**Kick-off: remote controlled heavy transfer cart, 30 t**

Fabrication and machine shops ask us for a way to move heavy assemblies between crane bays. They won't lay rails, and a supply cable on the floor gets cut. We will build a flat, driverless cart that carries its own energy. An operator walks beside it with a radio transmitter. We expect to sell 60 a year to order, as a sound middle-priced product: buyers compare quotes, but a stranded cart blocks a whole bay.

**Load and deck**
- Payload 30 t, set down by crane with its weight over the middle of the deck.
- The load may stand on four feet, each at least 200 mm square, anywhere on the deck.
- Deck at least 4.5 × 2.7 m and at most 700 mm high, with nothing standing above it.
- At most 5.7 m long and 3.3 m wide over everything, for the hall gates.

**Driving**
- 15 m/min loaded, on slopes up to 3%.
- It must turn round inside a clear square of 10 m.
- Concrete floors with hollows up to 10 mm deep. An empty cart must still steer and brake over them. Keep 30 mm clear of the floor.
- 4 hours of driving on a charge; charging overnight.

**People**
- People work all round it. It must stop before it touches anyone, on any side, and no corner may move faster than 15 m/min.
- Stop functions to ISO 13849, performance level d. It must hold on a slope when power fails.

**Handling and surroundings**
- Dry, dusty halls, −10 to 40 °C.
- Empty mass at most 8 t. It is lifted empty by four slings at 60° or steeper, with 4.75 t shackles; two slings may end up with all the weight.
- The energy store must come out with an ordinary pallet truck: forks 85 mm high when lowered, 520 to 550 mm over both.

# The design

## What 30 t asks of a low cart

The payload is 294 kN, so each of four feet brings 74 kN. I expect about 7.5 t of cart. With two driven wheels at one end and two castors at the other, each drive wheel carries about 100 kN. Each castor carries about 80 kN with its wheels trailing and 97 kN once they have swung under the cart. An uneven floor may add 25 kN.

On a 3% slope the loaded cart needs 11 kN for the climb and about 7 kN for rolling (2% assumed). That is mild. Turning on the spot is the hard case, because the loaded castors must swing from rest.

## Four choices that fix the layout

| Question | Chosen | Alternative | Why it loses |
|---|---|---|---|
| Steering | Speed difference of two fixed drive wheels | One steered end, 45° lock | Its far corner runs at 6.2 m radius, a 12.4 m circle |
| Castor | Four wheels, each 100 wide | One wheel, 400 wide | Scrub asks about 136 kN·m; the drives peak at 92 |
| Wheel size | 400 mm | 500 mm | The castor's stack would put the deck at 732 mm |
| Drive mounting | Sprung, swinging cradle | Bolted to the frame | Over a hollow an empty, stiff frame leaves the wheel hanging |

The deck is 5,000 × 3,000 mm. The drive axle lies 1,550 ahead of the middle and the castor pivots 1,670 behind it. The cart turns about the middle of its drive axle, and its far corner sweeps 4.32 m.

The castor sets the height: wheel 400, gap 7, fork plate 45, slewing ring 80, top plate 30, less 6 for two recesses, then seats 60 and deck 16. That makes 632 mm.

## Castors that swing under load

A line contact scrubs at a mean arm of a quarter of its width. For 100 mm wheels this gives 0.6 × 97 kN × 25 mm = 1.5 kN·m per castor. The 275 mm trail turns that into 5.3 kN at the pivot, and two castors 3.22 m behind the axle ask 34 kN·m. With the drive wheels' own scrub and the other friction I estimate 48 to 64 kN·m.

The wheels' corners sweep 517 mm about the pivot. They pass the girder flange by 13 mm and the service skirt by 11 mm, so neither trail nor row can grow much.

Each row turns on a fixed 90 mm pin. At 24 kN a wheel its bending is 7.2 kN·m, or about 100 MPa, which suits 42CrMo4.

## Torque at the drive wheels

- **Needed:** 64 kN·m ÷ 2.3 m track × 0.2 m radius = 5.6 kN·m a wheel.
- **Motor and reducer:** 32 N·m × 224 × 0.85 = 6.1 kN·m, rated at 6.0 up to 8.4 m/min. A ratio of 180 would give 4.9, short of the 5.6.
- **Full speed:** 3.4 kN·m a wheel, so 34 kN of pull against the 18 kN of the slope.
- **Peak:** 8 kN·m, the reducer's rating; the controllers limit the wheel to it.
- **Brake:** 35 N·m × 224 = 7.8 kN·m. It is applied by springs, so it holds when power fails.

The axle runs in two 22220 spherical roller bearings, about 225 mm either side of the wheel's middle. The reducer hangs on the axle's end and carries no cart weight. Bending at the wheel's keyway is 50 kN × 225 mm ÷ about 115 cm³ = 98 MPa. A torque arm takes the reducer's reaction in a slotted clevis.

## Keeping a drive wheel on the floor

Both bearing housings are bolted under a cradle that hinges 370 mm ahead of the axle, in line with the torque arm's pin. On level floor the cradle lies against two box pedestals, which take the load. Over a hollow it drops 2°, which is 13 mm at the wheel. Its weight and two springs of about 2 kN keep an estimated 13 kN on the tread.

## Frame

Two box girders run the length of the cart, and the deck is their top flange. With all 30 t at mid-length the moment is 254 kN·m. Half of that ÷ 0.4 m ÷ 3,680 mm² of bottom flange gives 86 MPa with the webs ignored, so S235 is enough.

Four 220 mm box beams carry wheels and castors out to the sides; three 100 mm ones stiffen the deck between them. A foot between beams stresses the 16 mm deck to an estimated 230 MPa, and to 287 under a proof load a quarter over the rated one, so the deck is S355. At 14 mm these would be 300 and 375, past the yield of 355. The service skirt is 12 mm S355, because it holds up beam ends over the battery and cabinet openings.

A foot can stand above any hole in the skirts. At a battery vent hole it would bring the plain rim to an estimated 340 MPa, and to 425 under the proof load. A 12 mm plate welded behind each of these holes doubles the skirt there, which leaves 170 and 213. The left skirt is only 6 mm S235. Round its stop button's opening, pressure and shear would come to 3 × 62 + 4 × 25 = 286 MPa; with a 12 mm plate behind it they come to 95, and to 119 under the proof load. The end plates' 10 mm have no such plate, and come to 171 and 214 against 235 at their stop buttons' openings. That spares 9% on a rough sum, with the rims 26 mm under the deck, so a finer sum or plates must follow.

Lifting links hang inside two of the box beams and swing out until their eyes stand about 60 mm past the rim.

## Pieces and processes at 60 carts a year

| Pieces | Material | Process and what it asks |
|---|---|---|
| Deck, service skirt, plates round both skirts' holes | S355 | Laser cut; large corner radii at the openings |
| Girders, side skirt, end plates, ribs | S235 | Laser cut, end plates bent; snips for weld beads |
| Heavy beams, pedestals | S355, S235 | Sawn hollow section; square ends |
| Cradles, fork plates, castor top plates | S355 | Plasma cut, seats milled |
| Wheel cores, bearing housings | Cast steel | Sand cast; draft, and stock where machined |
| Treads | Polyurethane rubber, 95 Shore A | Cured on fluted rims |
| Axles, castor pins | 42CrMo4 | Turned, seats ground |
| Sleeves, spacers, covers | C45 | Turned |
| Battery trays | S235 | Laser cut, folded, welded |
| Cabinet | DC01 | Laser cut, folded, welded |
| Heat sinks | Aluminium 6063-T6 | Sawn finned profile, blind tapped |

Seats and pivot plates are welded in jigs, so that the frame needs no machining afterwards. Motors, reducers, brakes, bearings, slewing rings, switchgear and scanners are bought.

## Energy, stopping and wiring

Thirty-six lead-acid cells give 72 V and 250 Ah, or 18 kWh. Lithium would save mass that the cart can spare, at a higher price. Rolling takes 7.3 kN × 0.25 m/s ÷ 0.75 = 2.4 kW; with the controls, 4 hours need about 10.5 kWh. Two trays rest on rails. The skids under them end 91 mm above the floor, so the lowered forks pass under.

Two laser scanners hang at opposite corners, each watching one end and one flank. A two-channel safety controller reads them and both motors' encoders. It cuts two contactors in series and drops the brakes. It also holds the corners to 15 m/min, so a spin runs at 4 m/min at the wheels.

The sealed cabinet sheds its heat mostly through two finned sinks outside its back. The left motor's leads cross the girders in a conduit, and the leads of both motors hang in free loops to the cradles. Grease pipes and hoses end at nipples in the skirt and rear plate.

## Building and servicing it

The frame is welded upside down on the deck, then blasted and painted. Drive units and castors are built on the bench and fitted from below. Cabinet, harness and scanners also go in from below, for the cabinet is larger than its doorway. Then the cart is turned upright for the batteries, the cabinet's door and the hatches. Castor wheels, motors and reducers are greased or filled for life.

## Check against the brief

- **Payload 30 t:** sized for it; proof load to be tested once the skirt's corners are changed.
- **Feet anywhere:** missed for the proof load. The corners of the service skirt's openings stand at an estimated 305 MPa under the rated load, and a quarter more brings them to 381, against a yield of 355. How far larger radii or a thicker skirt lower that must be worked out. The deck and the rims of the vent holes stay below yield, at 287 and 213. Besides the end plates' stop openings, two more must be worked out with a foot above them. The right stop button's takes 70 of the 156 mm of skirt over the cabinet's doorway, and the control panel's window leaves 93 mm of the rear plate's 10 mm S235 above it, and 32 mm between its corner and a stop button's opening. A whole foot would bring their mean shear to 74,000 ÷ (86 × 12) = 72 MPa and 74,000 ÷ (93 × 10) = 80 MPa, without the peaks at rim and corners.
- **Deck:** met, 5.0 × 3.0 m, 632 high, nothing above it.
- **Overall size:** met, 5.13 × 3.0 m with buffers.
- **15 m/min on 3%:** met by calculation, 34 kN against 18.
- **10 m square:** met in size, 8.64 m circle. Swinging loaded castors from rest is to be tested: 69 kN·m rated against 48 to 64.
- **10 mm hollows:** travel met, 13 mm; steering and braking to be tested.
- **Floor clearance 30 mm:** met on level floor, 50 under the scanners and about 35 under a reducer with its cradle fully down. Missed at the foot of a 3% slope: the front scanner keeps 50 − 0.03 × 742 = 28 and, with the castors swung under, the rear one 50 − 0.03 × 897 = 23, so they must hang at least 3 and 7 mm higher.
- **4 hours and overnight charging:** to be tested; rolling resistance decides.
- **Stopping, corner speed, level d:** to be validated. A bystander has no transmitter, so both ends and both flanks have recessed stop buttons. The one at the front and the one on the left are wired in series with the two on the right, because the safety controller is short of free inputs; the price is two more openings, a conduit and some cable.
- **Holding on a slope:** met by calculation, 78 kN against 11.
- **−10 to 40 °C:** to be tested; the controllers' sink should reach about 64 °C at 40. Against dust the cabinet is sealed and the motors are IP54; dust on fins and scanners is to be tested too.
- **Mass 8 t:** to be weighed. Adding up the pieces gives about 7.5 t.
- **Lifting:** to be tested, for the links need a proof test. Batteries and cabinet all sit on the right: in kg m the batteries bring 642, the cabinet 75 and the rest 144, which puts the centre of mass 861 ÷ 7,500 = 0.115 m right of the middle. Lengthwise, castors 1,947 + batteries 293 − drive units 1,853 − the rest 139 leave 248, or 33 mm towards the castors. When two opposite slings take nearly all the weight, the rear right link lifts the most: 73.6 kN ÷ 2 × (1 + 33 ÷ 1,180) = 38 kN, against the 40 allowed (46.6 × sin 60°), so no weight has to be shifted if weighing confirms mass and centre. Its leg pulls 44 kN; on a cart of 8 t it would pull 46.6, which is all that the shackle may carry.
- **Pallet truck:** met on a level floor, 6 mm over lowered forks; the tray must be lifted by 9 to 21 mm, which asks for some care. Wheels in 10 mm hollows can bring the skids down to 81, too low for the forks: the rails must go up, or the buyer be asked for a flat place to change batteries.
- **Stranded cart:** 24 V through the tow socket lifts the brakes; the pull needed to tow it must be worked out.
- **Price:** not costed.

Weak spots that stay open:
- A load half a metre aft asks up to 76 kN·m in a spin, which only the peak torque covers; how long the motors can give it must be reckoned.
- The buffers absorb about half of the loaded cart's energy at full speed, so the scanners must stop it first. Their fields must be set from its stopping distance, still to be calculated.
- A loaded drive wheel over a hollow grips with its 13 kN only. Whether the cart then still brakes straight needs a sum.

The model below still has the corners of the service skirt's openings as sized for the rated load, and no full sums for a foot above the right stop button's opening, the end plates' stop openings or the panel's window. I won't release it for building until these and the scanners' height are settled.

design.py (build123d, millimetres) builds the pieces and their assembly, and ends with product, the parts list, where each made piece names the folder of its shop programs. Its other words: bodies: what moves as one, the first standing still; joins: how the copies of a body hold; joints: a tree, each at 0 in the pose drawn; holds_by: the pair that keeps a setting, or hand, or load; stops: copies that meet at the end of a range; couples: gears, screws, belts and cables; rolls: how it runs on the floor; springs: their two ends; cables: drawn only; order: each copy with the way it comes from, and how far; show: about six seconds of the product at work; along: threaded on before the wire is fixed; carries: the load of its use; yearly: how many are made in a year; spec: the ratings, loads, sizes and flows of such a product; drives: what moves each axis; tools: tool points with their payload; unit: two parts of one bought reducer or screw. Part 1 of 4:

FILE: design.py
"""30 t trackless transfer cart: battery driven, radio controlled, steered by two drive wheels on two four-wheel castors."""

import math
from functools import cache

from build123d import *


# ---------------------------------------------------------------- body
DECK_W, DECK_L, DECK_Z, DECK_R = 3000, 5000, 632, 30
DECK_T = 16  # a foot of 74 kN on 200 x 200, between the beams, stresses it to 230 MPa, and to 287 under the proof load
UNDER = DECK_Z - DECK_T
OVERHANG = 15
STAKE_D, STAKE_X, STAKE_Y = 50, 1385, 2295
SIDE_X, END_Y = DECK_W / 2 - OVERHANG, DECK_L / 2 - OVERHANG
SKIRT_T, SERVICE_T, END_T = 6, 12, 10  # the service skirt is thicker, for it carries the light beams over its openings
INNER_X, SERVICE_X, INNER_Y = SIDE_X - SKIRT_T, SIDE_X - SERVICE_T, END_Y - END_T
END_BEND_R, END_RETURN = 20, 100
END_Z, SKIRT_LOW_Z, SKIRT_MID_Z = 120, 85, 130
SKIRT_EDGE = [(1080, SKIRT_MID_Z), (1300, SKIRT_LOW_Z), (2000, SKIRT_LOW_Z), (END_Y - END_RETURN, END_Z)]  # lower edge, from the middle out
ARCH_TOP, ARCH_FOOT, ARCH_Z = 385, 485, 205  # raised edge of the end plates
LIFT_Y, LIFT_W, LIFT_Z = 1180, 210, 400  # lifting windows
GREASE_SLOT, GREASE_Z = (110, 60), 210
SIGHT_Y, SIGHT_Z, SIGHT_W, SIGHT_H = -2000, 225, 14, 50
BUFFER_X, BUFFER_Z, BUFFER_D, BUFFER_L = 1290, 225, 65, 80

# ---------------------------------------------------------------- axes
WHEEL_R = 200
AXLE_Y = -1550
TRACK = 2300
# A spin from rest under 30 t asks 48 to 64 kN m of the drives (friction 0.45 to 0.6, castors trailing or leading), and up to 76 with the load half a metre aft.
# They give 69 at their rating, and 92 at their peak, which is the reducers' rating.
CASTOR_X, CASTOR_Y, TRAIL = 945, 1670, 275
RATIO = 224

# ---------------------------------------------------------------- frame
GIRDER_X, GIRDER_W, GIRDER_H, WEB_T, FLANGE_T, FLANGE_W = 300, 200, 400, 8, 16, 230  # they pass inside the castors' sweep
GIRDER_Z = UNDER - GIRDER_H
WEB_Z = GIRDER_Z + FLANGE_T
DIAPHRAGM_Y = (-1550, -285, 850)
HEAVY, HEAVY_WALL, HEAVY_R = 220, 10, 20  # EN 10219 hollow section
HEAVY_Y = (2 * AXLE_Y + LIFT_Y, -LIFT_Y, LIFT_Y, 2 * CASTOR_Y - LIFT_Y)
HEAVY_Z = UNDER - HEAVY
BEAM_L, BEAM_X = INNER_X + SERVICE_X, (SERVICE_X - INNER_X) / 2  # the cross beams reach from skirt to skirt
LIGHT, LIGHT_WALL, LIGHT_R, LIGHT_Y = 100, 6, 12, (-560, 0, 560)
LINTEL_W, LINTEL_T, LINTEL_L = 80, 12, 2 * LIFT_Y - HEAVY
VENT_DOUBLER, STOP_DOUBLER = (160, UNDER - 90), (200, UNDER - 136)  # length and lower edge of the plates that thicken the skirts round their holes
FIT_UP, NOTCH_GAP = 0.4, 1.5  # gaps at welded joints: between cut plates, and beside hollow sections
# A lifting lug hangs in its window, and swings out against its beam's top wall. Its eye then stands 60 beyond the deck's rim, and takes a 4.75 t shackle.
LUG_T, LUG_W, LUG_L = 25, 80, 125
LUG_END, LUG_END_R, LUG_SHOULDER, LUG_EYE_D = 30, 26, (20, 65), 28
LUG_PIN_D, LUG_PIN_L, LUG_PLAY, LUG_GAP, LUG_ROOF = 30, 60, 0.5, 1, LUG_W / 2 + 0.5  # the top wall lies so far over the pin
LUG_X, LUG_Z = BEAM_L / 2 - LUG_W / 2, UNDER - HEAVY_WALL - LUG_ROOF
POCKET_T, POCKET_BACK, LUG_CHEEK_T, LUG_CHEEK_R, LUG_CHEEK_ROOT = 10, 45, 10, 35, 90  # from the pin
PEDESTAL_W, PEDESTAL_L = 120, HEAVY_Y[1] - HEAVY_Y[0] - HEAVY
CASTOR_SEAT_W, CASTOR_SEAT_L, CASTOR_SEAT_X, CASTOR_SEAT_TAP = 50, HEAVY_Y[3] - HEAVY_Y[2] - HEAVY, 200, 35
RIB_X, RIB_T, RIB_Z, RIB_TOE = BUFFER_X - 26, 12, BUFFER_Z - 55, 60  # ribs behind the buffers
FRONT_RIB_L, REAR_RIB_L = INNER_Y + HEAVY_Y[0] - HEAVY / 2, INNER_Y - HEAVY_Y[3] - HEAVY / 2
BAR_L, BAR_H, BAR_T, BAR_X, TIE_D, TIE_PITCH = 440, 45, 6, (560, 1000), 10, 40  # the cables are tied under these bars
CONDUIT_D, CONDUIT_WALL = 42.4, 3.2
CROSS_CONDUIT_L, CROSS_CONDUIT_Y, HIGH_Z = 2 * GIRDER_X + GIRDER_W + 40, (-800, -710, 2400, -200), 555
CONDUIT_X, CONDUIT_Z = GIRDER_X + GIRDER_W / 2 + CONDUIT_D / 2, 370
GUARD_BORE, GUARD_RIM, GUARD_IN = 31, 4, 12  # bushes that guard the cables at the conduits' ends
FRONT_CONDUIT, REAR_CONDUIT = (-1900, -600), (-150, 2250)
CLAMP_D, CLAMP_HEAD_D, CLAMP_SINK = 8.5, 14, 12  # holes that hold large pieces on the mill's plate
CLAMP_CONE = (CLAMP_HEAD_D - CLAMP_D) / 2 / math.tan(math.radians(118 / 2))
CLEAR = {3: 3.4, 4: 4.5, 6: 6.6, 8: 9, 10: 11, 12: 13.5, 16: 18, 20: 22}
PITCH = {3: 0.5, 4: 0.7, 6: 1, 8: 1.25, 10: 1.5, 12: 1.75, 16: 2, 20: 2.5}

# ---------------------------------------------------------------- drive unit; z runs out along the axle from the wheel's middle
SLIP = 0.03  # clearance of sliding fits, off the shaft
TREAD_EDGE = 6
RIM_R, RIM_T, DRAFT = 178, 26, 1.5  # the rim is grit-blasted under the tread, not turned
FLUTES, FLUTE_R, FLUTE_DEPTH = 12, 8, 4  # cast across the rim, they key the tread against turning
REGISTER_R, REGISTER_DEPTH = 155, 6  # cut with the bore, it centres the tread's mould
DRIVE_W, DRIVE_HUB_W, DRIVE_HUB_R, DRIVE_WEB, DRIVE_BORE, DRIVE_CLAMP_R = 300, 190, 88, 28, 110, 120
HOUSING_Z, HOUSING_W, HOUSING_R, HOUSING_NECK = 225, 90, 121, 170
BEARING_BORE, BEARING_D, BEARING_W, FLOAT = 100, 180, 46, 2  # spherical roller bearing 22220
BEARING_SEAT, HOUSING_BORE, KEY_GRIP = BEARING_BORE + 0.03, BEARING_D + 0.02, 0.04  # m6, H7 and P9
WHEEL_SEAT = DRIVE_BORE + 0.07  # H7/r6: the pressed hub holds 17 kN m without its key
FOOT_Y, FOOT_L, FOOT_T, FOOT_SKIN, FOOT_RELIEF = 170, 400, 35, 3, 140
FOOT_HOLES = [(a * 165, b * 24) for a in (-1, 1) for b in (-1, 1)]
HOUSING_CLAMPS = [(-90, -52), (90, -52), (-100, 151), (100, 151)]
COVER_R, COVER_T, COVER_PCD, COVER_SCREWS, COVER_THREAD, COVER_RECESS_R = 118, 14, 208, 6, 20, 82
SPIGOT_L, BLIND_SPIGOT_L, BLIND_POCKET = (HOUSING_W - BEARING_W) / 2 - 0.1, 14, 3
SEAL_BORE, SEAL_D, SEAL_W, SEAL_Z = 115, 140, 12, -4  # DIN 3760
REDUCER_Z, REDUCER_W, HOLLOW_L, HOLLOW_D, REDUCER_BORE = -460, 280, 300, 125, 90
AXLE_IN, AXLE_OUT, COLLAR_D, COLLAR_W, AXLE_NUT, AXLE_TAP = -605, 270, 130, 20, 95, 45
WHEEL_KEY = (28, 16, 160, 10, 6.4)  # DIN 6885 A: width, height, length, depth in the shaft and in the hub
REDUCER_KEY = (25, 14, 250, 9, 5.4)  # DIN 6885 A
INNER_FACE, OUTER_FACE = -HOUSING_Z - BEARING_W / 2, HOUSING_Z + FLOAT + BEARING_W / 2
WHEEL_SLEEVE_L = OUTER_FACE - BEARING_W - DRIVE_HUB_W / 2
REDUCER_SLEEVE_L = INNER_FACE - REDUCER_Z - HOLLOW_L / 2
END_WASHER_D, END_WASHER_T = 110, 12
REDUCER_X = TRACK / 2 + REDUCER_Z
NOSE_Y, BELL_Y, MOTOR_Y, MOTOR_UP = -165, 330, 400, 30  # the reducer, from its output axis
MOTOR_FLANGE_D, MOTOR_PCD, MOTOR_SPIGOT, MOTOR_SHAFT = 300, 265, 230, 38  # IEC FF265
MOTOR_D, MOTOR_L, MOTOR_FLANGE_T = 236, 400, 16
MOTOR_GLANDS, MOTOR_GLAND_TOP = [(35, 150), (0, 190), (-35, 230)], 190
BRAKE_D, BRAKE_L, BRAKE_PCD, ENCODER_D, ENCODER_L, ENCODER_PCD = 165, 80, 145, 58, 30, 72
HOOD_D, HOOD_L, HOOD_PCD, BRAKE_LEAD, ENCODER_LEAD = 185, 130, 212, 60, 95
ARM_BASE, ARM_BASE_T, ARM_HOLES = (180, 170), 20, [(a * 65, b * 55) for a in (-1, 1) for b in (-1, 1)]
ARM_T, ARM_ROOT, ARM_EYE_R, ARM_PIN = 25, 140, 60, (HEAVY_Y[0] - AXLE_Y, 70)
ARM_CLAMPS = [(-215, 0), (-215, 60)]
BUSH_D, BUSH_L, CLEVIS_T, CLEVIS_W, CLEVIS_GAP, CLEVIS_SLOT = 70, 62, 12, 170, 2, (32, 25.5)
BUSH_SEAT_D = BUSH_D - 0.06  # press fit
PIVOT_PIN = (25, 90, 20, 27, 36, 18)  # ISO 7379: shoulder and its length, thread and its length, head and its height

# ---------------------------------------------------------------- cradle of a drive unit; x along the cart from the axle, z down
# On a level floor it lies against its pedestals. Over a hollow of up to 13 mm it swings down about the torque arm's pin, and its weight and springs keep 13 kN on the wheel.
CRADLE_FRONT, CRADLE_REAR, CRADLE_W, CRADLE_T, WHEEL_WINDOW = -275, 260, 2 * HOUSING_Z + PEDESTAL_W, 35, (270, 320)
CRADLE_Z = HEAVY_Z - CRADLE_T
BED_L, BED_IN, BED_R, BED_DEPTH = FOOT_L + 0.3, 150, 10.5, WHEEL_R + FOOT_Y - CRADLE_Z
CRADLE_CLAMPS = [(x, s * 40) for x in (-230, 170) for s in (-1, 1)]
PIVOT_Y, PIVOT_Z = AXLE_Y + ARM_PIN[0], WHEEL_R + ARM_PIN[1]
SWING_X, SWING_T, SWING_EYE_R, SWING_ROOT, SWING_TOE = 110, 40, 45, (105, 220), 12
SWING_SEAT_D, SWING_BUSH_OVER = 32, 0.05  # H7 seat; an ISO 4379 bush is sold this much over size outside (s6) and inside (E6), and closes to H8 when pressed in
SWING_CLAMPS = [(70, 25), (140, 60)]
PIVOT_T, PIVOT_W, PIVOT_GAP, PIVOT_HOLE = 20, 170, 1, 25.5
PIVOT_WASHER = (25, 44, 4)  # ISO 7089
SPRING_AT, SPRING_D, SPRING_WIRE, SPRING_COILS, SPRING_FREE = [(213, s * 80) for s in (-1, 1)], 80, 10, 11, 295  # 27 N/mm, 2 kN as fitted
SPRING_POST_D, SPRING_POST_L, SPRING_POST_TAP, TRAVEL_HOLE = 50, 190, 35, 32
TRAVEL_HOLES = [(x - 2, y) for x, y in SPRING_AT]  # ahead of the posts, for the cradle swings on an arc

# ---------------------------------------------------------------- castor; heights from the floor, the wheels trail toward +y
# Four narrow wheels with flat treads share a castor's load; each turns by itself, so that they scrub little as it swivels.
CASTOR_ROW, CASTOR_W, CASTOR_GAP, CASTOR_EDGE = 4, 100, 6, 4
CASTOR_HUB_R, CASTOR_WEB, CASTOR_CORE_D, CASTOR_CLAMP_R = 92, 22, 130, 122
PIN_D, HUB_BEARING_D, HUB_BEARING_W = 90, 140, 24  # ball bearing 6018-2RS
HUB_SEAT_D, HUB_SEAT_Z = HUB_BEARING_D - 0.04, CASTOR_W / 2 - HUB_BEARING_W  # N7: the outer rings turn under the load, so they are pressed in
CHEEK_BORE, PIN_L, PIN_NUT, PIN_THREAD_L = 100, 600, 85, 30
ROW_W = CASTOR_ROW * (CASTOR_W + CASTOR_GAP) - CASTOR_GAP
CHEEK_X, CHEEK_T, CHEEK_HALF, CHEEK_EYE_R, CHEEK_KNEE, FORK_WEB_Z, FORK_WEB_T = 240, 30, 215, 80, 300, 260, 20
JOURNAL_D = CHEEK_BORE - 0.2  # the cheeks are welded on a mandrel through both bores
FORK_Z, FORK_W, FORK_L, FORK_T, FORK_R, FORK_SINK, FORK_SINK_D = 407, 570, 530, 45, 60, 17, 26
FORK_CLAMPS = [(a * 120, b * 100) for a in (-1, 1) for b in (-1, 1)]
TOP_W, TOP_L, TOP_T, TOP_R, TOP_HOLE, TOP_BOLT_Y = 640, 744, 30, 20, 340, (-345, -300, 300, 345)
TOP_BOLTS = [(a * CASTOR_SEAT_X, y) for a in (-1, 1) for y in TOP_BOLT_Y]
TOP_CLAMPS = [(a * 130, b * 150) for a in (-1, 1) for b in (-1, 1)]
# Slewing ring 010.30.500 to JB/T 2300: 1130 kN static, against 400 with the load centred and 550 with it half a metre aft and aside.
RING_D, RING_BORE, RING_H, RING_STEP, RING_RACE, RING_PCD, FORK_PCD, RING_SCREWS, RING_TAP, PILOT = 602, 398, 80, 10, 500, 566, 434, 20, 32, 3
HEAD_GROOVE, HEAD_GROOVE_DEPTH = (516, 610), 8  # the fork turns under the heads of the outer ring's bolts
RING_Z = FORK_Z + FORK_T - PILOT
TOP_Z = RING_Z + RING_H - PILOT
CASTOR_SEAT_H = UNDER - TOP_Z - TOP_T
KEEPER_L, KEEPER_W, KEEPER_T, KEEPER_SPAN, KEEPER_EDGE = 130, 44, 15, 90, 38
END_SLEEVE_L = 69

# ---------------------------------------------------------------- battery, behind the far skirt
CELL, CELL_GAP, POST_Y, POST_H, ROWS, IN_ROW = (110, 170, 330), 1, 30, 10, 6, 3
ROW_PITCH, CELL_PITCH = CELL[0] + CELL_GAP, CELL[1] + CELL_GAP
TRAY_T, TRAY_END_T, TRAY_WALL, TRAY_BACK, TRAY_FRONT, TRAY_LIP, TRAY_SNIP = 4, 6, 280, -360, 420, 45, 8
PAD_W, PAD_T, WALL_PAD_W, WALL_PAD_T, WALL_PAD_Z = 15, 6, 40, 4, 200  # all the foam is squeezed by a third
TRAY_IN_W, TRAY_IN_L = IN_ROW * CELL_PITCH - CELL_GAP + 2 * WALL_PAD_T, ROWS * ROW_PITCH - CELL_GAP + 2 * WALL_PAD_T
TRAY_X, BAY_Y, TRAY_BOLT, TRAY_SLOT, TRAY_WASHER = 910, (110, 735), (400, 234), (26, 13), (8.4, 21, 4)
# A pallet truck (85 high, 520 to 550 over its forks) runs in under a tray's skids, and lifts it by 9 to 21 mm: over its stops, and short of rails and lintel.
RAIL, RAIL_T, RAIL_X, RAIL_Z = 60, 6, GIRDER_X + 90, 115
SKID, SKID_WALL, SKID_R, SKID_L, SKID_Y = (50, 30), 3, 6, 740, 170
TRAY_STOP, TRAY_STOP_GAP, TRAY_STOP_Y = (40, 40, 8), 2, 244
BAY_W, BAY_TOP = TRAY_IN_W + 2 * TRAY_T + 20, UNDER - LIGHT - LINTEL_T
TRAY_Z, CELL_TOP = RAIL_Z + RAIL_T, TRAY_T + CELL[2]
HANGER_T, HANGER_L = 10, 1220
STRAP, STRAP_X = 18, TRAY_IN_L / 2 + 30
STRAP_L, PAD_L, END_PAD_L, LIP_Z = 2 * (STRAP_X + 12), TRAY_IN_L - 10, TRAY_IN_W - 20, CELL_TOP + PAD_T
LAST_POST = CELL_PITCH + POST_Y
BATTERY_LEAD, MOTOR_LEAD, SIGNAL_LEAD = 15, 12, 8  # 70 mm2, 35 mm2 and multicore
PLUG, PLUG_POLES, PLUG_HOLES, PLUG_X, PLUG_PAD, PLUG_PAD_TAP = (184, 70, 33), 35, (-70, -35), 1227, (70, 30, 30), 15  # under the deck, clear of the trays' way
PLUG_Y, PLUG_Z = LAST_POST + PLUG_POLES / 2, UNDER - PLUG_PAD[2] - PLUG[2] / 2
HARNESS_X = 1065  # the battery's leads pass through the light beams here
HATCH_T, HATCH_W, HATCH_Z, HATCH_SCREWS = 4, 610, (RAIL_Z, 530), [(a * 290, z) for a in (-1, 1) for z in (205, 345, 485)]
VENT_L, VENT_W, VENT_PITCH = 140, 8, 22
GAS_D, GAS_Y, GAS_Z = 20, (280, 840), 590  # vent the pockets under the deck, over the cells
HATCH_HOLE = 7  # M6, with room for the errors of the welded frame
OPENING_R, DOORWAY_R = 30, 90  # the skirt bends with the frame, so its openings have large corners

# ---------------------------------------------------------------- cabinet; x along the cart, y up, z from the mounting plate to the door
# It is sealed. Two finned heat sinks of 5 W/K stand outside its back. One closes a window and carries the motor controllers (120 W in hard driving, 63 C at 40 C).
# The other is screwed behind the mounting plate; with the walls it takes the control gear's 90 W and 25 W from the controllers, so that the inside stays at 52 C.
CABINET_Y, CABINET_Z, CABINET_W, CABINET_H, CABINET_D, CABINET_T, CABINET_FLANGE, SIDE_FLANGE, SIDE_SNIP = -630, 315, 840, 310, 260, 2, 25, 16, 3
CABINET_SCREWS = [(a, b * 170) for a in (-390, -200, 0, 200, 390) for b in (-1, 1)]
DOOR_W, DOOR_H, DOORWAY, GASKET_T = 860, 360, (780, 290), 2
DOOR_SCREWS = [(a, b * 167) for a in (-310, -105, 105, 310) for b in (-1, 1)] + [(a * 416, b * 70) for a in (-1, 1) for b in (-1, 1)]
PLATE_ENDS, PLATE_H, PLATE_T = (-83, 400), 290, 12
PLATE_X = SERVICE_X - GASKET_T - CABINET_D + CABINET_T + PLATE_T
EAR_T, EAR = 6, 10  # the feet of the control gear
SINK_W, SINK_H, SINK_BASE, SINK_TAP, SINK_DRILL, SINK_AT = 360, 280, 18, 12.5, 15.5, [(-240, -10), (150, 0)]  # the controllers', then the control gear's
FINS, FIN_H, FIN_ROOT, FIN_TIP = 20, 72, 5, 3
SINK_WINDOW, SINK_RIM = (314, 232), [(a, b * 128) for a in (-144, -48, 48, 144) for b in (-1, 1)]
CONTROLLER, ON_SINK = (146, 185, 71), [(-80, 0), (80, 0)]
CONTROLLER_AT = [(SINK_AT[0][0] + x, SINK_AT[0][1] + y) for x, y in ON_SINK]
CONTROLLER_HOLES = [(a * 63, b * 103) for a in (-1, 1) for b in (-1, 1)]
B_PLUS, B_MINUS, M_STUDS, SIGNAL_PLUG, STUD_H = (35, -35), (-35, -80), [(k * 38, 65) for k in (-1, 0, 1)], (0, 25), 15
GEAR = {  # place, size, screw, studs
    "contactor": ((82, -60), (80, 70, 90), 6, [(0, -22), (0, 22)]),
    "resistor": ((22, -60), (30, 76, 20), 4, [(0, -25), (0, 25)]),
    "isolator": ((235, -60), (110, 70, 55), 6, [(-40, 0), (40, 0)]),
    "charger fuse": ((309, -60), (30, 76, 30), 4, [(0, -25), (0, 25)]),
    "control fuse": ((145, -60), (30, 76, 30), 4, [(0, -25), (0, 25)]),
    "safety": ((120, 70), (90, 100, 60), 4, ()),
    "plc": ((225, 70), (100, 90, 60), 4, ()),
    "receiver": ((325, 70), (72, 90, 45), 4, ()),
    "converter": ((363, -60), (70, 100, 50), 4, ()),
}
GEAR["second contactor"] = ((-38, -60), *GEAR["contactor"][1:])
SHAFT_W, SHAFT_L, HANDLE_D, HANDLE_H = 12, 256, 64, 9  # the isolator's square shaft, and its handle in the door
BOARD_AT, BOARD, BOARD_T, BOARD_UP = (-7, 70), (150, 100), 1.6, 10
BOARD_HOLES = [(a * 70, b * 20) for a in (-1, 1) for b in (-1, 1)] + [(-8, 26), (-11, -20)]
TERMINAL_Y, TERMINAL_PITCH = 40, 18
TERMINALS = (("left brake", "right brake", "tow", "feedback", "ready", "safety supply", "radio supply"),
             ("release", "contactor 2", "channel 2", "contactor 1", "channel 1", "plc supply", "supply"))
GLAND_THREAD, GLAND_H, GLAND_ROWS = {BATTERY_LEAD: 25, MOTOR_LEAD: 20, SIGNAL_LEAD: 16}, 28, (105, 145)
LONG_LEADS = ("front stop", "front scanner", "tow", "voltmeter", "rear scanner", "rear controls", "rear stops")
ROOF_GLANDS = {  # one to each cable: its diameter, and the place in the roof
    "minus": (BATTERY_LEAD, 342, GLAND_ROWS[0]), "plus": (BATTERY_LEAD, 385, GLAND_ROWS[0]),
    **{f"motor {1 - c} {k}": (MOTOR_LEAD, at[0] + m[0], GLAND_ROWS[1]) for c, at in enumerate(CONTROLLER_AT) for k, m in enumerate(M_STUDS)},
    "charger": (MOTOR_LEAD, 180, GLAND_ROWS[1]),
    **{name: (SIGNAL_LEAD, -76 + 28 * k, GLAND_ROWS[1]) for k, name in enumerate(("brake 0", "brake 1", "encoder 0", "encoder 1"))},
    **{name: (SIGNAL_LEAD, 135 + 28 * k, GLAND_ROWS[0]) for k, name in enumerate(LONG_LEADS)},
    "side stop": (SIGNAL_LEAD, 280, GLAND_ROWS[1]), "antenna": (SIGNAL_LEAD, 390, GLAND_ROWS[1]),
}

# ---------------------------------------------------------------- controls and sensors, on all four sides
PILOT_D, PILOT_HOLE, PILOT_L = 22, 22.5, 45  # IEC 60947-5-1 panel devices
SIDE_STOPS, ANTENNA_AT, CHARGE_AT, CHARGE_D = [(-2200, HIGH_Z), (-350, HIGH_Z)], (-240, HIGH_Z), (-450, HIGH_Z), 40
REAR_STOPS, STOP_OPENING, STOP_RECESS = [(s * 1200, HIGH_Z) for s in (-1, 1)], 70, 22
FRONT_STOP, LEFT_STOP = (-500, HIGH_Z), (CROSS_CONDUIT_Y[3], HIGH_Z)  # as seen on their plates; the left one's cable runs straight into its conduit
STOP_ANGLE, STOP_W, STOP_DROP = (60, 90), 80, UNDER - HIGH_Z  # EN 10056 angle 90 x 60 x 6
PANEL_AT, PANEL, PANEL_T, PANEL_FLANGE, PANEL_PITCH = (930, 470), (420, 100), 2, 30, 60
PANEL_RECESS = 22  # keeps the controls within the deck's rim, out of the buffers' stroke
PANEL_WINDOW = (PANEL[0] + 6, PANEL[1] + 6)
PANEL_SCREWS = [(a * 180, b * 68) for a in (-1, 1) for b in (-1, 1)]
JUNCTION_AT, JUNCTION = (PANEL_AT[0], 290), (420, 80, 100)
# The scanners hang head down under two opposite corners. Their planes lie 72 above the floor, under the skirts: each sweeps one end and one whole flank.
SCANNER_Y, SCANNER_IN, SCANNER, SCANNER_HEAD, SCANNER_Z = 2250, 65, (106, 102, 36), (84, 80), 130
BRACKET_L, BRACKET_T = 160, 6

# ---------------------------------------------------------------- greasing
# Lines lead from the slewing rings to nipples in the rear plate, and from the inner axle bearings to nipples in the service skirt.
# The outer axle bearings are reached through the skirts' slots. Castor wheels, motors and reducers are filled for life.
LINE_D, UNION_L, BULKHEAD_D, BULKHEAD_L, BULKHEAD_THREAD = 6, 16, 10, 30, 20
RING_LINE_X, RING_LINE_Z = 420, 380  # outside the castor's sweep, and under the heavy beam
REAR_NIPPLES = [(s * CASTOR_X + k * RING_LINE_X, RING_LINE_Z) for s in (-1, 1) for k in (1, -1)]
SIDE_NIPPLES = [(-728, HIGH_Z), (-870, HIGH_Z)]  # left, right

MIN, MAX = (Align.CENTER, Align.CENTER, Align.MIN), (Align.CENTER, Align.CENTER, Align.MAX)
CUT = Mode.SUBTRACT
SIDES = (-1, 1)


# ================================================================ helpers
def corners(points):
    """A closed outline as (start, middle, end) of each corner; a third number rounds the corner, a negative one chamfers it."""
    out = []
    for before, here, after in zip(points[-1:] + points[:-1], points, points[1:] + points[:1]):
        p, size = Vector(*here[:2]), here[2] if len(here) > 2 else 0
        u, v = (Vector(*before[:2]) - p).normalized(), (Vector(*after[:2]) - p).normalized()
        half = math.radians(u.get_angle(v)) / 2
        reach = size / math.tan(half) if size > 0 else -size
        out.append((p + u * reach, p + (u + v).normalized() * (size / math.sin(half) - size) if size > 0 else None, p + v * reach))
    return out


def outline(points, plane=Plane.XY):
    """The face inside such an outline."""
    bends, edges = corners(points), []
    for (start, middle, end), (following, _, _) in zip(bends, bends[1:] + bends[:1]):
        if (end - start).length > 1e-6:
            edges.append(Edge.make_line(start, end) if middle is None else Edge.make_three_point_arc(start, middle, end))
        if (following - end).length > 1e-6:
            edges.append(Edge.make_line(end, following))
    face = Face(Wire(edges))
    return plane.from_local_coords(face if face.normal_at().Z > 0 else -face)


def section(points):
    """The half section (r, z) of a round piece."""
    return outline(points, Plane.XZ)


def ring(bore, d, z0, z1, edge=0.5):
    """The half section of a plain ring with broken edges."""
    return [(bore / 2, z0, -edge), (d / 2, z0, -edge), (d / 2, z1, -edge), (bore / 2, z1, -edge)]


def both_ways(half):
    """An outline from its half at x > 0."""
    return half + [(-p[0], *p[1:]) for p in half[::-1]]


def both_ends(half):
    """A half section from its half at z > 0."""
    return half + [(p[0], -p[1], *p[2:]) for p in half[::-1]]


def circle(pcd, count, first=0):
    return [(pcd / 2 * math.cos(a), pcd / 2 * math.sin(a)) for a in (math.radians(first + 360 * k / count) for k in range(count))]


def about(centre, points):
    return [(centre[0] + p[0], centre[1] + p[1]) for p in points]


def lean(height):
    return height * math.tan(math.radians(DRAFT))


def facing(origin, z, x):
    return Plane(origin, x_dir=x, z_dir=z).location


def across(x, y=0, z=0):
    """A plate in a side view: its x is the cart's y, its y is up, and it is thick toward +x."""
    return facing((x, y, z), (1, 0, 0), (0, 1, 0))


def upright(x, y, z=0):
    """A plate in an end view: its x is the cart's x, its y is up, and it is thick toward -y."""
    return facing((x, y, z), (0, -1, 0), (1, 0, 0))


FLIP = Rot(180, 0, 0)


# ================================================================ frame: all welded, then blasted and sprayed
@cache
def make_deck():
    with BuildPart() as deck:
        with BuildSketch():
            RectangleRounded(DECK_W, DECK_L, DECK_R)
            with GridLocations(2 * STAKE_X, 2 * STAKE_Y, 2, 2):
                Circle(STAKE_D / 2, mode=CUT)
        extrude(amount=DECK_T)
    return deck.part


@cache
def hollow_section(w, h, wall, r, length):
    with BuildPart() as beam:
        with BuildSketch():
            RectangleRounded(w, h, r)
            RectangleRounded(w - 2 * wall, h - 2 * wall, r - wall, mode=CUT)
        extrude(amount=length / 2, both=True)
    return beam.part


def make_heavy_beam():
    return hollow_section(HEAVY, HEAVY, HEAVY_WALL, HEAVY_R, BEAM_L)


HARNESS_HOLES = [(0, PLUG_Z - UNDER + LIGHT / 2, s * (HARNESS_X - BEAM_X)) for s in SIDES]


@cache
def make_light_beam():
    """The battery's leads pass through it; drilled at both ends, it fits either way."""
    with BuildPart() as beam:
        add(hollow_section(LIGHT, LIGHT, LIGHT_WALL, LIGHT_R, BEAM_L))
        with Locations([Pos(*p) * Rot(0, 90, 0) for p in HARNESS_HOLES]):
            Hole(CONDUIT_D / 2 - CONDUIT_WALL)
    return beam.part


@cache
def make_lintel():
    """The bottom flange of the service skirt, over the battery bays and the doorway; the light beams end on it."""
    with BuildPart() as lintel:
        Box(LINTEL_W, LINTEL_L, LINTEL_T, align=MIN)
    return lintel.part


@cache
def doubler(length, low, d, z):
    """A plate behind a skirt, from the deck down past a hole that a foot can stand above."""
    with BuildPart() as plate:
        with BuildSketch():
            add(outline(both_ways([(length / 2, low, 10), (length / 2, UNDER)])))
            with Locations((0, z)):
                Circle(d / 2, mode=CUT)
        extrude(amount=SERVICE_T)
    return plate.part


def make_vent_doubler():
    return doubler(*VENT_DOUBLER, GAS_D, GAS_Z)


def make_stop_doubler():
    return doubler(*STOP_DOUBLER, STOP_OPENING, HIGH_Z)


def make_pedestal():
    return hollow_section(PEDESTAL_W, HEAVY, HEAVY_WALL, HEAVY_R, PEDESTAL_L)


@cache
def make_girder_web():
    """Notched over the cross beams; the deck is the girder's top flange."""
    with BuildPart() as web:
        with BuildSketch():
            with Locations((0, (WEB_Z + UNDER) / 2)):
                Rectangle(2 * INNER_Y, UNDER - WEB_Z)
            for size, r, places in ((HEAVY, HEAVY_R, HEAVY_Y), (LIGHT, LIGHT_R, LIGHT_Y)):
                with Locations([(y, UNDER) for y in places]):
                    RectangleRounded(size + 2 * NOTCH_GAP, 2 * size, r, mode=CUT)
            with Locations([(y, HIGH_Z) for y in CROSS_CONDUIT_Y]):
                Circle(CONDUIT_D / 2 + FIT_UP / 2, mode=CUT)
        extrude(amount=WEB_T)
    return web.part


@cache
def make_girder_flange():
    with BuildPart() as flange:
        with BuildSketch():
            Rectangle(FLANGE_W, 2 * INNER_Y)
        extrude(amount=FLANGE_T)
    return flange.part


@cache
def make_diaphragm():
    with BuildPart() as plate:
        half = GIRDER_W / 2 - WEB_T
        extrude(outline(both_ways([(half, WEB_Z, -20), (half, UNDER, -20)])), WEB_T)  # snipped corners clear the beads and vent the girder
    return plate.part


@cache
def make_lifting_lug():
    """Drawn about its pin, as it hangs behind the skirt's window."""
    with BuildPart() as lug:
        with BuildSketch():
            add(outline(both_ways([(LUG_END_R, LUG_END, LUG_END_R), *[(LUG_W / 2, -y) for y in LUG_SHOULDER], (LUG_END_R, -LUG_L - LUG_END, LUG_END_R)])))
            Circle((LUG_PIN_D + LUG_PLAY) / 2, mode=CUT)
            with Locations((0, -LUG_L)):
                Circle(LUG_EYE_D / 2, mode=CUT)
        extrude(amount=LUG_T)
    return lug.part


@cache
def make_lug_cheek():
    """Drawn about the lug's pin; it is welded to the pocket plate and to the beam's top wall, on its side away from the lug."""
    with BuildPart() as cheek:
        with BuildSketch():
            add(outline([(-POCKET_BACK, LUG_ROOF, -10), (LUG_CHEEK_R, LUG_ROOF), (LUG_CHEEK_R, -25, 30), (-POCKET_BACK, -LUG_CHEEK_ROOT)]))
            Circle((LUG_PIN_D + FIT_UP) / 2, mode=CUT)
        extrude(amount=LUG_CHEEK_T)
    return cheek.part


@cache
def make_lug_pin():
    with BuildPart() as pin:
        Cylinder(LUG_PIN_D / 2, LUG_PIN_L)
    return pin.part


@cache
def make_pocket_plate():
    """Closes a heavy beam behind its lug, and keeps the beam square where the skirt hangs on it; its snipped corners vent the beam."""
    half = (HEAVY - FIT_UP) / 2 - HEAVY_WALL
    with BuildPart() as plate:
        extrude(outline(both_ways([(half, -half, -12), (half, half, -12)])), POCKET_T)
    return plate.part


def skirt_blank():
    top = [(SKIRT_EDGE[-1][0], UNDER), (LIFT_Y + LIFT_W / 2, UNDER), (LIFT_Y + LIFT_W / 2, LIFT_Z, HEAVY_R), (LIFT_Y - LIFT_W / 2, LIFT_Z, HEAVY_R), (LIFT_Y - LIFT_W / 2, UNDER)]
    with BuildSketch() as blank:
        add(outline(both_ways(SKIRT_EDGE + top)))
        with Locations((AXLE_Y, GREASE_Z)):  # lets a grease gun reach the outer axle bearing
            SlotOverall(*GREASE_SLOT, mode=CUT)
        with Locations((SIGHT_Y, SIGHT_Z)):
            SlotOverall(SIGHT_H, SIGHT_W, rotation=90, mode=CUT)
    return blank.sketch


@cache
def make_side_skirt():
    with BuildPart() as skirt:
        extrude(skirt_blank(), SKIRT_T)
        with Locations(LEFT_STOP):
            Hole(STOP_OPENING / 2)
    return skirt.part


HATCH_TAPS, DOOR_TAPS = [p for y in BAY_Y for p in about((y, 0), HATCH_SCREWS)], about((CABINET_Y, CABINET_Z), DOOR_SCREWS)
SKIRT_TAPS = HATCH_TAPS + DOOR_TAPS + about((CABINET_Y, CABINET_Z), CABINET_SCREWS)


@cache
def make_service_skirt():
    """Four feet of 74 kN along the deck's edges stress the necks beside its openings to 135 MPa, and their corners to 305."""
    with BuildPart() as skirt:
        extrude(skirt_blank(), SERVICE_T)
        with BuildSketch():
            with Locations([(y, 0) for y in BAY_Y]):
                RectangleRounded(BAY_W, 2 * BAY_TOP, OPENING_R)
            with Locations((CABINET_Y, CABINET_Z)):
                RectangleRounded(*DOORWAY, DOORWAY_R)
            for d, places in ((GAS_D, [(y, GAS_Z) for y in GAS_Y]), (STOP_OPENING, SIDE_STOPS), (PILOT_HOLE, [ANTENNA_AT]), (CHARGE_D + 0.5, [CHARGE_AT]), (CLEAR[BULKHEAD_D], SIDE_NIPPLES), (6, SKIRT_TAPS)):
                with Locations(places):
                    Circle(d / 2)
        extrude(amount=SERVICE_T, mode=CUT)
    return skirt.part


def folded_u(width, leg, t, r):
    """The section of a plate with both ends folded up."""
    return both_ways([(width / 2, 0, r + t), (width / 2, leg), (width / 2 - t, leg), (width / 2 - t, t, r)])


END_ARCH = both_ways([(ARCH_FOOT, END_Z), (ARCH_TOP, ARCH_Z)])


@cache
def end_plate():
    with BuildPart() as plate:
        extrude(outline(folded_u(2 * SIDE_X, END_RETURN, END_T, END_BEND_R), Plane.XZ.offset(-UNDER)), UNDER - END_Z)
        extrude(outline(END_ARCH), END_T, mode=CUT)
        with Locations([(s * BUFFER_X, BUFFER_Z) for s in SIDES]):
            Hole(CLEAR[16] / 2)
    return plate.part


@cache
def make_front_plate():
    with BuildPart() as plate:
        add(end_plate())
        with Locations(FRONT_STOP):
            Hole(STOP_OPENING / 2)
    return plate.part


def feet(size):
    """The two screw holes of a box with a foot at top and bottom."""
    return [(0, s * (size[1] / 2 + EAR)) for s in SIDES]


JUNCTION_TAPS = about(JUNCTION_AT, feet(JUNCTION))
REAR_TAPS = about(PANEL_AT, PANEL_SCREWS) + JUNCTION_TAPS


@cache
def make_rear_plate():
    with BuildPart() as plate:
        add(end_plate())
        with BuildSketch():
            with Locations(PANEL_AT):
                RectangleRounded(*PANEL_WINDOW, 5)
            for d, places in ((STOP_OPENING, REAR_STOPS), (CLEAR[BULKHEAD_D], REAR_NIPPLES), (6, REAR_TAPS)):
                with Locations(places):
                    Circle(d / 2)
        extrude(amount=END_T, mode=CUT)
    return plate.part


def rib_outline(length):
    """From the end plate to the nearest heavy beam."""
    return outline([(0, RIB_Z), (RIB_TOE, RIB_Z, 40), (length, HEAVY_Z + HEAVY_R), (length, UNDER), (0, UNDER, -10)])


@cache
def make_front_rib():
    """Takes a buffer's blow into deck and beam; the cables of the side stop, the front stop and the front scanner pass through it."""
    with BuildPart() as rib:
        extrude(rib_outline(FRONT_RIB_L), RIB_T)
        with Locations((INNER_Y + SIDE_STOPS[0][0], HIGH_Z)):
            Hole(CONDUIT_D / 2 - CONDUIT_WALL)
    return rib.part


@cache
def make_rear_rib():
    with BuildPart() as rib:
        extrude(rib_outline(REAR_RIB_L), RIB_T)
    return rib.part


def angle_section(w, h, t):
    return outline([(0, 0), (w, 0), (w, t), (t, t), (t, h), (0, h)])


@cache
def make_stop_bracket():
    """Hangs from the deck behind an opening, so that the button stays within the deck's rim."""
    with BuildPart() as bracket:
        extrude(angle_section(*STOP_ANGLE, BRACKET_T), STOP_W / 2, both=True)
        with Locations(Pos(0, STOP_DROP, 0) * Rot(0, 90, 0)):
            Hole(PILOT_HOLE / 2)
    return bracket.part


@cache
def make_cable_bar():
    with BuildPart() as bar:
        with BuildSketch():
            add(outline(both_ways([(BAR_L / 2, -BAR_H, 8), (BAR_L / 2, 0)])))
            with Locations((0, 15 - BAR_H)):
                with GridLocations(TIE_PITCH, 0, BAR_L // TIE_PITCH, 1):
                    Circle(TIE_D / 2, mode=CUT)
        extrude(amount=BAR_T)
    return bar.part


@cache
def make_pivot_plate():
    """Its root spans the beam, and leads the wheel's pull into both side walls. Welded on with the cradle as its jig, lying against the pedestals."""
    with BuildPart() as plate:
        with BuildSketch():
            add(outline(both_ways([(SWING_EYE_R, -SWING_EYE_R, 30), (PIVOT_W / 2, HEAVY_Z - PIVOT_Z)])))
            Circle(PIVOT_HOLE / 2, mode=CUT)
        extrude(amount=PIVOT_T)
    return plate.part


@cache
def make_spring_post():
    """Guides a cradle's spring, and takes the screw that ends the cradle's travel."""
    with BuildPart() as post:
        Cylinder(SPRING_POST_D / 2, SPRING_POST_L, align=MIN)
        with Locations((0, 0, SPRING_POST_L)):
            Hole(20 / 2, SPRING_POST_TAP)
            Hole((20 - PITCH[20]) / 2, SPRING_POST_TAP + 8)
    return post.part


@cache
def make_castor_seat():
    """One of the two bars under the deck that a castor is screwed to; the pair is welded in on a flat jig plate."""
    with BuildPart() as seat:
        Box(CASTOR_SEAT_L, CASTOR_SEAT_W, CASTOR_SEAT_H, align=MIN)
        with Locations([(y, 0, CASTOR_SEAT_H) for y in TOP_BOLT_Y]):
            Hole(20 / 2, CASTOR_SEAT_TAP)
            Hole((20 - PITCH[20]) / 2, CASTOR_SEAT_TAP + 8)
    return seat.part


@cache
def make_clevis_plate():
    """The slot takes up the errors of the welded frame, so that the arm carries torque only."""
    with BuildPart() as plate:
        with BuildSketch():
            add(outline(both_ways([(40, -40, 25), (CLEVIS_W / 2, HEAVY_Z - WHEEL_R - ARM_PIN[1])])))
            SlotOverall(*CLEVIS_SLOT, mode=CUT)
        extrude(amount=CLEVIS_T)
    return plate.part


@cache
def make_rail_hanger():
    with BuildPart() as hanger:
        extrude(outline(both_ways([(HANGER_L / 2, RAIL_Z, 8), (HANGER_L / 2, GIRDER_Z)])), HANGER_T)
    return hanger.part


@cache
def make_tray_stop():
    """A tray sits between four of them, and can't leave its bay until it is lifted."""
    with BuildPart() as stop:
        with BuildSketch():
            RectangleRounded(*TRAY_STOP[:2], 4)
        extrude(amount=TRAY_STOP[2])
    return stop.part


PAD_HOLES = [(x - sum(PLUG_HOLES) / 2, 0) for x in PLUG_HOLES]


@cache
def make_plug_pad():
    with BuildPart() as pad:
        Box(*PLUG_PAD, align=MIN)
        with Locations([(*p, PLUG_PAD[2]) for p in PAD_HOLES]):
            Hole(6 / 2, PLUG_PAD_TAP)
            Hole(5 / 2, PLUG_PAD_TAP + 4)
    return pad.part


RAIL_L = SERVICE_X - RAIL_X
RAIL_HOLES = [(BAY_W / 2 + RAIL_T - TRAY_BOLT[1], s * (TRAY_X + TRAY_BOLT[0] - (SERVICE_X + RAIL_X) / 2)) for s in SIDES]  # one at each end, so that it fits either hand


@cache
def make_tray_rail():
    with BuildPart() as rail:
        extrude(angle_section(RAIL, RAIL, RAIL_T), RAIL_L / 2, both=True)
        with Locations([Pos(x, 0, z) * Rot(90, 0, 0) for x, z in RAIL_HOLES]):
            Hole(8 / 2)
    return rail.part


@cache
def conduit(length):
    with BuildPart() as tube:
        with BuildSketch():
            Circle(CONDUIT_D / 2)
            Circle(CONDUIT_D / 2 - CONDUIT_WALL, mode=CUT)
        extrude(amount=length)
    return tube.part


def make_cross_conduit():
    return conduit(CROSS_CONDUIT_L)


def make_front_conduit():
    return conduit(FRONT_CONDUIT[1] - FRONT_CONDUIT[0])


def make_rear_conduit():
    return conduit(REAR_CONDUIT[1] - REAR_CONDUIT[0])


@cache
def make_sensor_bracket():
    """Stands out from a skirt's inner face, and carries a scanner."""
    with BuildPart() as bracket:
        extrude(outline([(SCANNER_IN, -BRACKET_L / 2), (SCANNER_IN, BRACKET_L / 2), (-SCANNER_IN, BRACKET_L / 2, 15), (-SCANNER_IN, -BRACKET_L / 2, 15)]), BRACKET_T)
        with Locations(feet(SCANNER)):
            Hole(6 / 2)
    return bracket.part


# ================================================================ wheels
def rim_r(z):
    return RIM_R - abs(z) * math.tan(math.radians(1))


def core_section(hub, width, web, stock=0):
    """A wheel core: the hub's outline from its bore outward, then web and rim."""
    inside, end = RIM_R - RIM_T, width / 2 + stock
    step = end - REGISTER_DEPTH
    mouth = [(inside + lean(stock), end)] if stock else [(inside - lean(REGISTER_DEPTH), step), (REGISTER_R, step), (REGISTER_R, end)]
    half = hub + [(inside - lean(width / 2 - web / 2), web / 2, 10), *mouth, (rim_r(end), end)]
    return half + [(RIM_R, 0)] + [(p[0], -p[1], *p[2:]) for p in half[::-1]]


def rim_flutes(width):
    """The grooves across a rim, drafted from the parting."""
    with BuildPart() as flutes:
        with Locations(circle(2 * (RIM_R + FLUTE_R - FLUTE_DEPTH), FLUTES, 180 / FLUTES)):
            Cone(FLUTE_R, FLUTE_R + lean(width / 2 + 10), width / 2 + 10, align=MIN)
        mirror(about=Plane.XY)
    return flutes.part


def wheel_hub(bore, end, r, width, web):
    return [(bore / 2, end), (r - lean(end - width / 2), end), (r + lean(width / 2 - web / 2), web / 2, 10)]


def drive_hub(bore, end):
    return wheel_hub(bore, end, DRIVE_HUB_R, DRIVE_HUB_W, DRIVE_WEB)


def castor_hub(bore, end):
    return wheel_hub(bore, end, CASTOR_HUB_R, CASTOR_W, CASTOR_WEB)


DRIVE_CLAMPS, CASTOR_CLAMPS = circle(2 * DRIVE_CLAMP_R, 6, 30), circle(2 * CASTOR_CLAMP_R, 6)
LEAD_IN = 1


@cache
def make_drive_wheel_core():
    with BuildPart() as core:
        hub = drive_hub(DRIVE_BORE, DRIVE_HUB_W / 2)
        revolve(section(core_section([(*hub[0], -LEAD_IN)] + hub[1:], DRIVE_W, DRIVE_WEB)), Axis.Z)
        add(rim_flutes(DRIVE_W), mode=CUT)
        Box(DRIVE_BORE / 2 + WHEEL_KEY[4], WHEEL_KEY[0], DRIVE_HUB_W, align=(Align.MIN, Align.CENTER, Align.CENTER), mode=CUT)
        with Locations(DRIVE_CLAMPS):
            Hole(CLAMP_D / 2)
    return core.part


@cache
def make_castor_wheel_core():
    with BuildPart() as core:
        hub = castor_hub(HUB_SEAT_D, CASTOR_W / 2)
        revolve(section(core_section([(CASTOR_CORE_D / 2, HUB_SEAT_Z), (HUB_SEAT_D / 2, HUB_SEAT_Z), (*hub[0], -LEAD_IN)] + hub[1:], CASTOR_W, CASTOR_WEB)), Axis.Z)
        add(rim_flutes(CASTOR_W), mode=CUT)
        with Locations(CASTOR_CLAMPS):
            Hole(CLAMP_D / 2)
    return core.part


def tread_section(width, edge):
    """A flat tread with chamfered edges, reaching on into the rim."""
    return section(both_ends([(RIM_R - RIM_T / 2, width / 2), (WHEEL_R, width / 2, -edge)]))


@cache
def make_drive_tread():
    with BuildPart() as tread:
        revolve(tread_section(DRIVE_W, TREAD_EDGE), Axis.Z)
        add(make_drive_wheel_core(), mode=CUT)
    return tread.part


@cache
def make_castor_tread():
    with BuildPart() as tread:
        revolve(tread_section(CASTOR_W, CASTOR_EDGE), Axis.Z)
        add(make_castor_wheel_core(), mode=CUT)
    return tread.part


# ================================================================ drive unit
def threaded_end(seat_r, d, start, end):
    """From a seat down into a relief, and along a thread of 2 mm pitch to the end."""
    return [(seat_r, start, -1), (d / 2 - 1.6, start), (d / 2 - 1.6, start + 5), (d / 2, start + 5), (d / 2, end, -1.5), (0, end)]


ROOT_R = 1

AXLE = [
    (0, AXLE_IN), ((REDUCER_BORE - SLIP) / 2, AXLE_IN, -1.5), ((REDUCER_BORE - SLIP) / 2, INNER_FACE + 2, ROOT_R),
    (BEARING_SEAT / 2, INNER_FACE + 2, -1), (BEARING_SEAT / 2, INNER_FACE + BEARING_W, ROOT_R),
    (SEAL_BORE / 2, INNER_FACE + BEARING_W, -1), (SEAL_BORE / 2, -DRIVE_HUB_W / 2 - COLLAR_W, 3),
    (COLLAR_D / 2, -DRIVE_HUB_W / 2 - COLLAR_W, -1), (COLLAR_D / 2, -DRIVE_HUB_W / 2, -1),
    (WHEEL_SEAT / 2, -DRIVE_HUB_W / 2, ROOT_R), (WHEEL_SEAT / 2, DRIVE_HUB_W / 2 - 2, -1),
    (BEARING_SEAT / 2, DRIVE_HUB_W / 2 - 2, ROOT_R), *threaded_end(BEARING_SEAT / 2, AXLE_NUT, OUTER_FACE - 2, AXLE_OUT),
]
KEYWAYS = [(WHEEL_KEY, DRIVE_BORE / 2 - WHEEL_KEY[3], 0), (REDUCER_KEY, REDUCER_BORE / 2 - REDUCER_KEY[3], REDUCER_Z)]  # key, floor, middle


@cache
def make_axle():
    with BuildPart() as axle:
        revolve(section(AXLE), Axis.Z)
        for key, floor, z in KEYWAYS:
            with BuildSketch(Plane((floor, 0, z), x_dir=(0, 0, 1), z_dir=(1, 0, 0))):
                SlotCenterToCenter(key[2] - key[0], key[0] - KEY_GRIP)
            extrude(amount=key[1], mode=CUT)
        with Locations((0, 0, AXLE_IN)):
            Hole(20 / 2, AXLE_TAP)
            Hole((20 - PITCH[20]) / 2, AXLE_TAP + 8)
    return axle.part


def housing_casting(stock):
    """Ring, neck and foot, drafted both ways from the parting, with stock on the faces and round the foot."""
    with BuildPart() as casting:
        with BuildSketch() as shape:
            Circle(HOUSING_R)
            Rectangle(HOUSING_NECK, FOOT_Y, align=(Align.CENTER, Align.MIN))
            with Locations((0, FOOT_Y - FOOT_T - FOOT_SKIN)):
                Rectangle(FOOT_L + 2 * stock, FOOT_T + FOOT_SKIN + stock, align=(Align.CENTER, Align.MIN))
            fillet([v for v in shape.vertices() if abs(abs(v.X) - HOUSING_NECK / 2) < 0.01], 15)
        extrude(amount=HOUSING_W / 2 + stock, taper=DRAFT)
        mirror(about=Plane.XY)
    return casting.part


COVER_HOLES = circle(COVER_PCD, COVER_SCREWS)
CAST_STOCK, NIPPLE_TAP = 4, 8
PORT = Pos(HOUSING_R - 2, 0, 0) * Rot(0, 90, 0)  # leads grease to the groove in the bearing's outer ring


@cache
def make_bearing_housing():
    with BuildPart() as housing:
        add(housing_casting(CAST_STOCK))
        Box(FOOT_L, 2 * FOOT_Y, HOUSING_W, mode=Mode.INTERSECT)
        revolve(section(both_ends([(0, HOUSING_W / 2), (HOUSING_BORE / 2 + LEAD_IN, HOUSING_W / 2), (HOUSING_BORE / 2, HOUSING_W / 2 - LEAD_IN)])), Axis.Z, mode=CUT)
        with BuildSketch():  # flats for the heads of the foot screws
            with Locations([(s * (FOOT_RELIEF + 40), FOOT_Y - FOOT_T - 10) for s in SIDES]):
                SlotCenterToCenter(80, 20)
        extrude(amount=HOUSING_W, both=True, mode=CUT)
        with Locations([Pos(x, FOOT_Y, z) * Rot(90, 0, 0) for x, z in FOOT_HOLES]):
            Hole(CLEAR[20] / 2, FOOT_T + 1)
        for s in SIDES:
            with Locations([(*p, s * HOUSING_W / 2) for p in COVER_HOLES]):
                Hole(10 / 2, COVER_THREAD)
                Hole((10 - PITCH[10]) / 2, COVER_THREAD + 6)
        with Locations(HOUSING_CLAMPS):  # counterbored from both faces with a drill
            add(Solid.revolve(section(both_ends([(0, HOUSING_W / 2), (CLAMP_HEAD_D / 2, HOUSING_W / 2), (CLAMP_HEAD_D / 2, HOUSING_W / 2 - CLAMP_SINK), (CLAMP_D / 2, HOUSING_W / 2 - CLAMP_SINK - CLAMP_CONE)])), 360, Axis.Z), mode=CUT)
        with Locations(PORT):
            Cylinder(CLAMP_HEAD_D / 2, 5, align=MIN, mode=CUT)
            Hole(6 / 2, NIPPLE_TAP)
            Hole(5 / 2, 35)
    return housing.part


def cover_outside(spigot):
    return [(COVER_RECESS_R, -spigot, -0.5), (BEARING_D / 2 - SLIP, -spigot, -1), (BEARING_D / 2 - SLIP, 0), (COVER_R, 0, -0.5), (COVER_R, COVER_T, -2)]


SEAL_COVER = cover_outside(SPIGOT_L) + [(SEAL_BORE / 2 + 2, COVER_T), (SEAL_BORE / 2 + 2, SEAL_Z + SEAL_W), (SEAL_D / 2, SEAL_Z + SEAL_W), (SEAL_D / 2, SEAL_Z, -1), (COVER_RECESS_R, SEAL_Z)]
BLIND_COVER = cover_outside(BLIND_SPIGOT_L) + [(0, COVER_T), (0, BLIND_POCKET), (COVER_RECESS_R, BLIND_POCKET)]


@cache
def make_seal_cover():
    with BuildPart() as cover:
        revolve(section(SEAL_COVER), Axis.Z)
        with Locations(COVER_HOLES):
            Hole(CLEAR[10] / 2)
    return cover.part


@cache
def make_blind_cover():
    with BuildPart() as cover:
        revolve(section(BLIND_COVER), Axis.Z)
        with Locations(COVER_HOLES):
            Hole(CLEAR[10] / 2)
        Hole(6 / 2)
    return cover.part


WHEEL_SLEEVE = [(BEARING_BORE / 2 + 0.1, 0, -1), (COLLAR_D / 2, 0, -1), (COLLAR_D / 2, 12, -1), (SEAL_BORE / 2, 12, 2), (SEAL_BORE / 2, WHEEL_SLEEVE_L, -1), (BEARING_BORE / 2 + 0.1, WHEEL_SLEEVE_L, -1)]
REDUCER_SLEEVE = ring(REDUCER_BORE, SEAL_BORE, 0, REDUCER_SLEEVE_L, 1)
END_WASHER = [(CLEAR[20] / 2, -PILOT), (REDUCER_BORE / 2 - 0.05, -PILOT, -0.5), (REDUCER_BORE / 2 - 0.05, 0), (END_WASHER_D / 2, 0, -0.5), (END_WASHER_D / 2, END_WASHER_T, -1), (CLEAR[20] / 2, END_WASHER_T)]


@cache
def make_wheel_sleeve():
    with BuildPart() as sleeve:
        revolve(section(WHEEL_SLEEVE), Axis.Z)
    return sleeve.part


@cache
def make_reducer_sleeve():
    with BuildPart() as sleeve:
        revolve(section(REDUCER_SLEEVE), Axis.Z)
    return sleeve.part


@cache
def make_end_washer():
    """Its spigot centres it in the reducer's hollow shaft."""
    with BuildPart() as washer:
        revolve(section(END_WASHER), Axis.Z)
    return washer.part


@cache
def make_arm_base():
    with BuildPart() as base:
        with BuildSketch():
            RectangleRounded(*ARM_BASE, 15)
            with Locations(ARM_HOLES):
                Circle(CLEAR[16] / 2, mode=CUT)
        extrude(amount=ARM_BASE_T)
    return base.part


@cache
def make_torque_arm():
    """Drawn about the reducer's output axis."""
    root, (y, z) = NOSE_Y - ARM_BASE_T, ARM_PIN
    with BuildPart() as arm:
        extrude(outline([(root, MOTOR_UP - ARM_ROOT / 2), (root, MOTOR_UP + ARM_ROOT / 2), (y - ARM_EYE_R, z + ARM_EYE_R + 3, 40), (y - ARM_EYE_R, z - ARM_EYE_R + 8, 40)]), ARM_T)
        with Locations(ARM_PIN):
            Hole(BUSH_SEAT_D / 2)
        with Locations(ARM_CLAMPS):
            Hole(CLAMP_D / 2)
    return arm.part


BED_HOLES = [(x, s * HOUSING_Z + z) for s in SIDES for x, z in FOOT_HOLES]


@cache
def make_wheel_cradle():
    """Carries both bearing housings; the ends of its beds are the shear stops of their feet."""
    with BuildPart() as cradle:
        with BuildSketch():
            with Locations(((CRADLE_FRONT + CRADLE_REAR) / 2, 0)):
                RectangleRounded(CRADLE_REAR - CRADLE_FRONT, CRADLE_W, 20)
            RectangleRounded(*WHEEL_WINDOW, 20, mode=CUT)
        extrude(amount=CRADLE_T)
        with BuildSketch(Plane.XY.offset(CRADLE_T)):
            with Locations([(0, s * (BED_IN + CRADLE_W / 4)) for s in SIDES]):
                RectangleRounded(BED_L, CRADLE_W / 2, BED_R)
        extrude(amount=-BED_DEPTH, mode=CUT)
        for d, places in ((20, BED_HOLES), (TRAVEL_HOLE, TRAVEL_HOLES), (CLAMP_D, CRADLE_CLAMPS)):
            with Locations(places):
                Hole(d / 2)
    return cradle.part
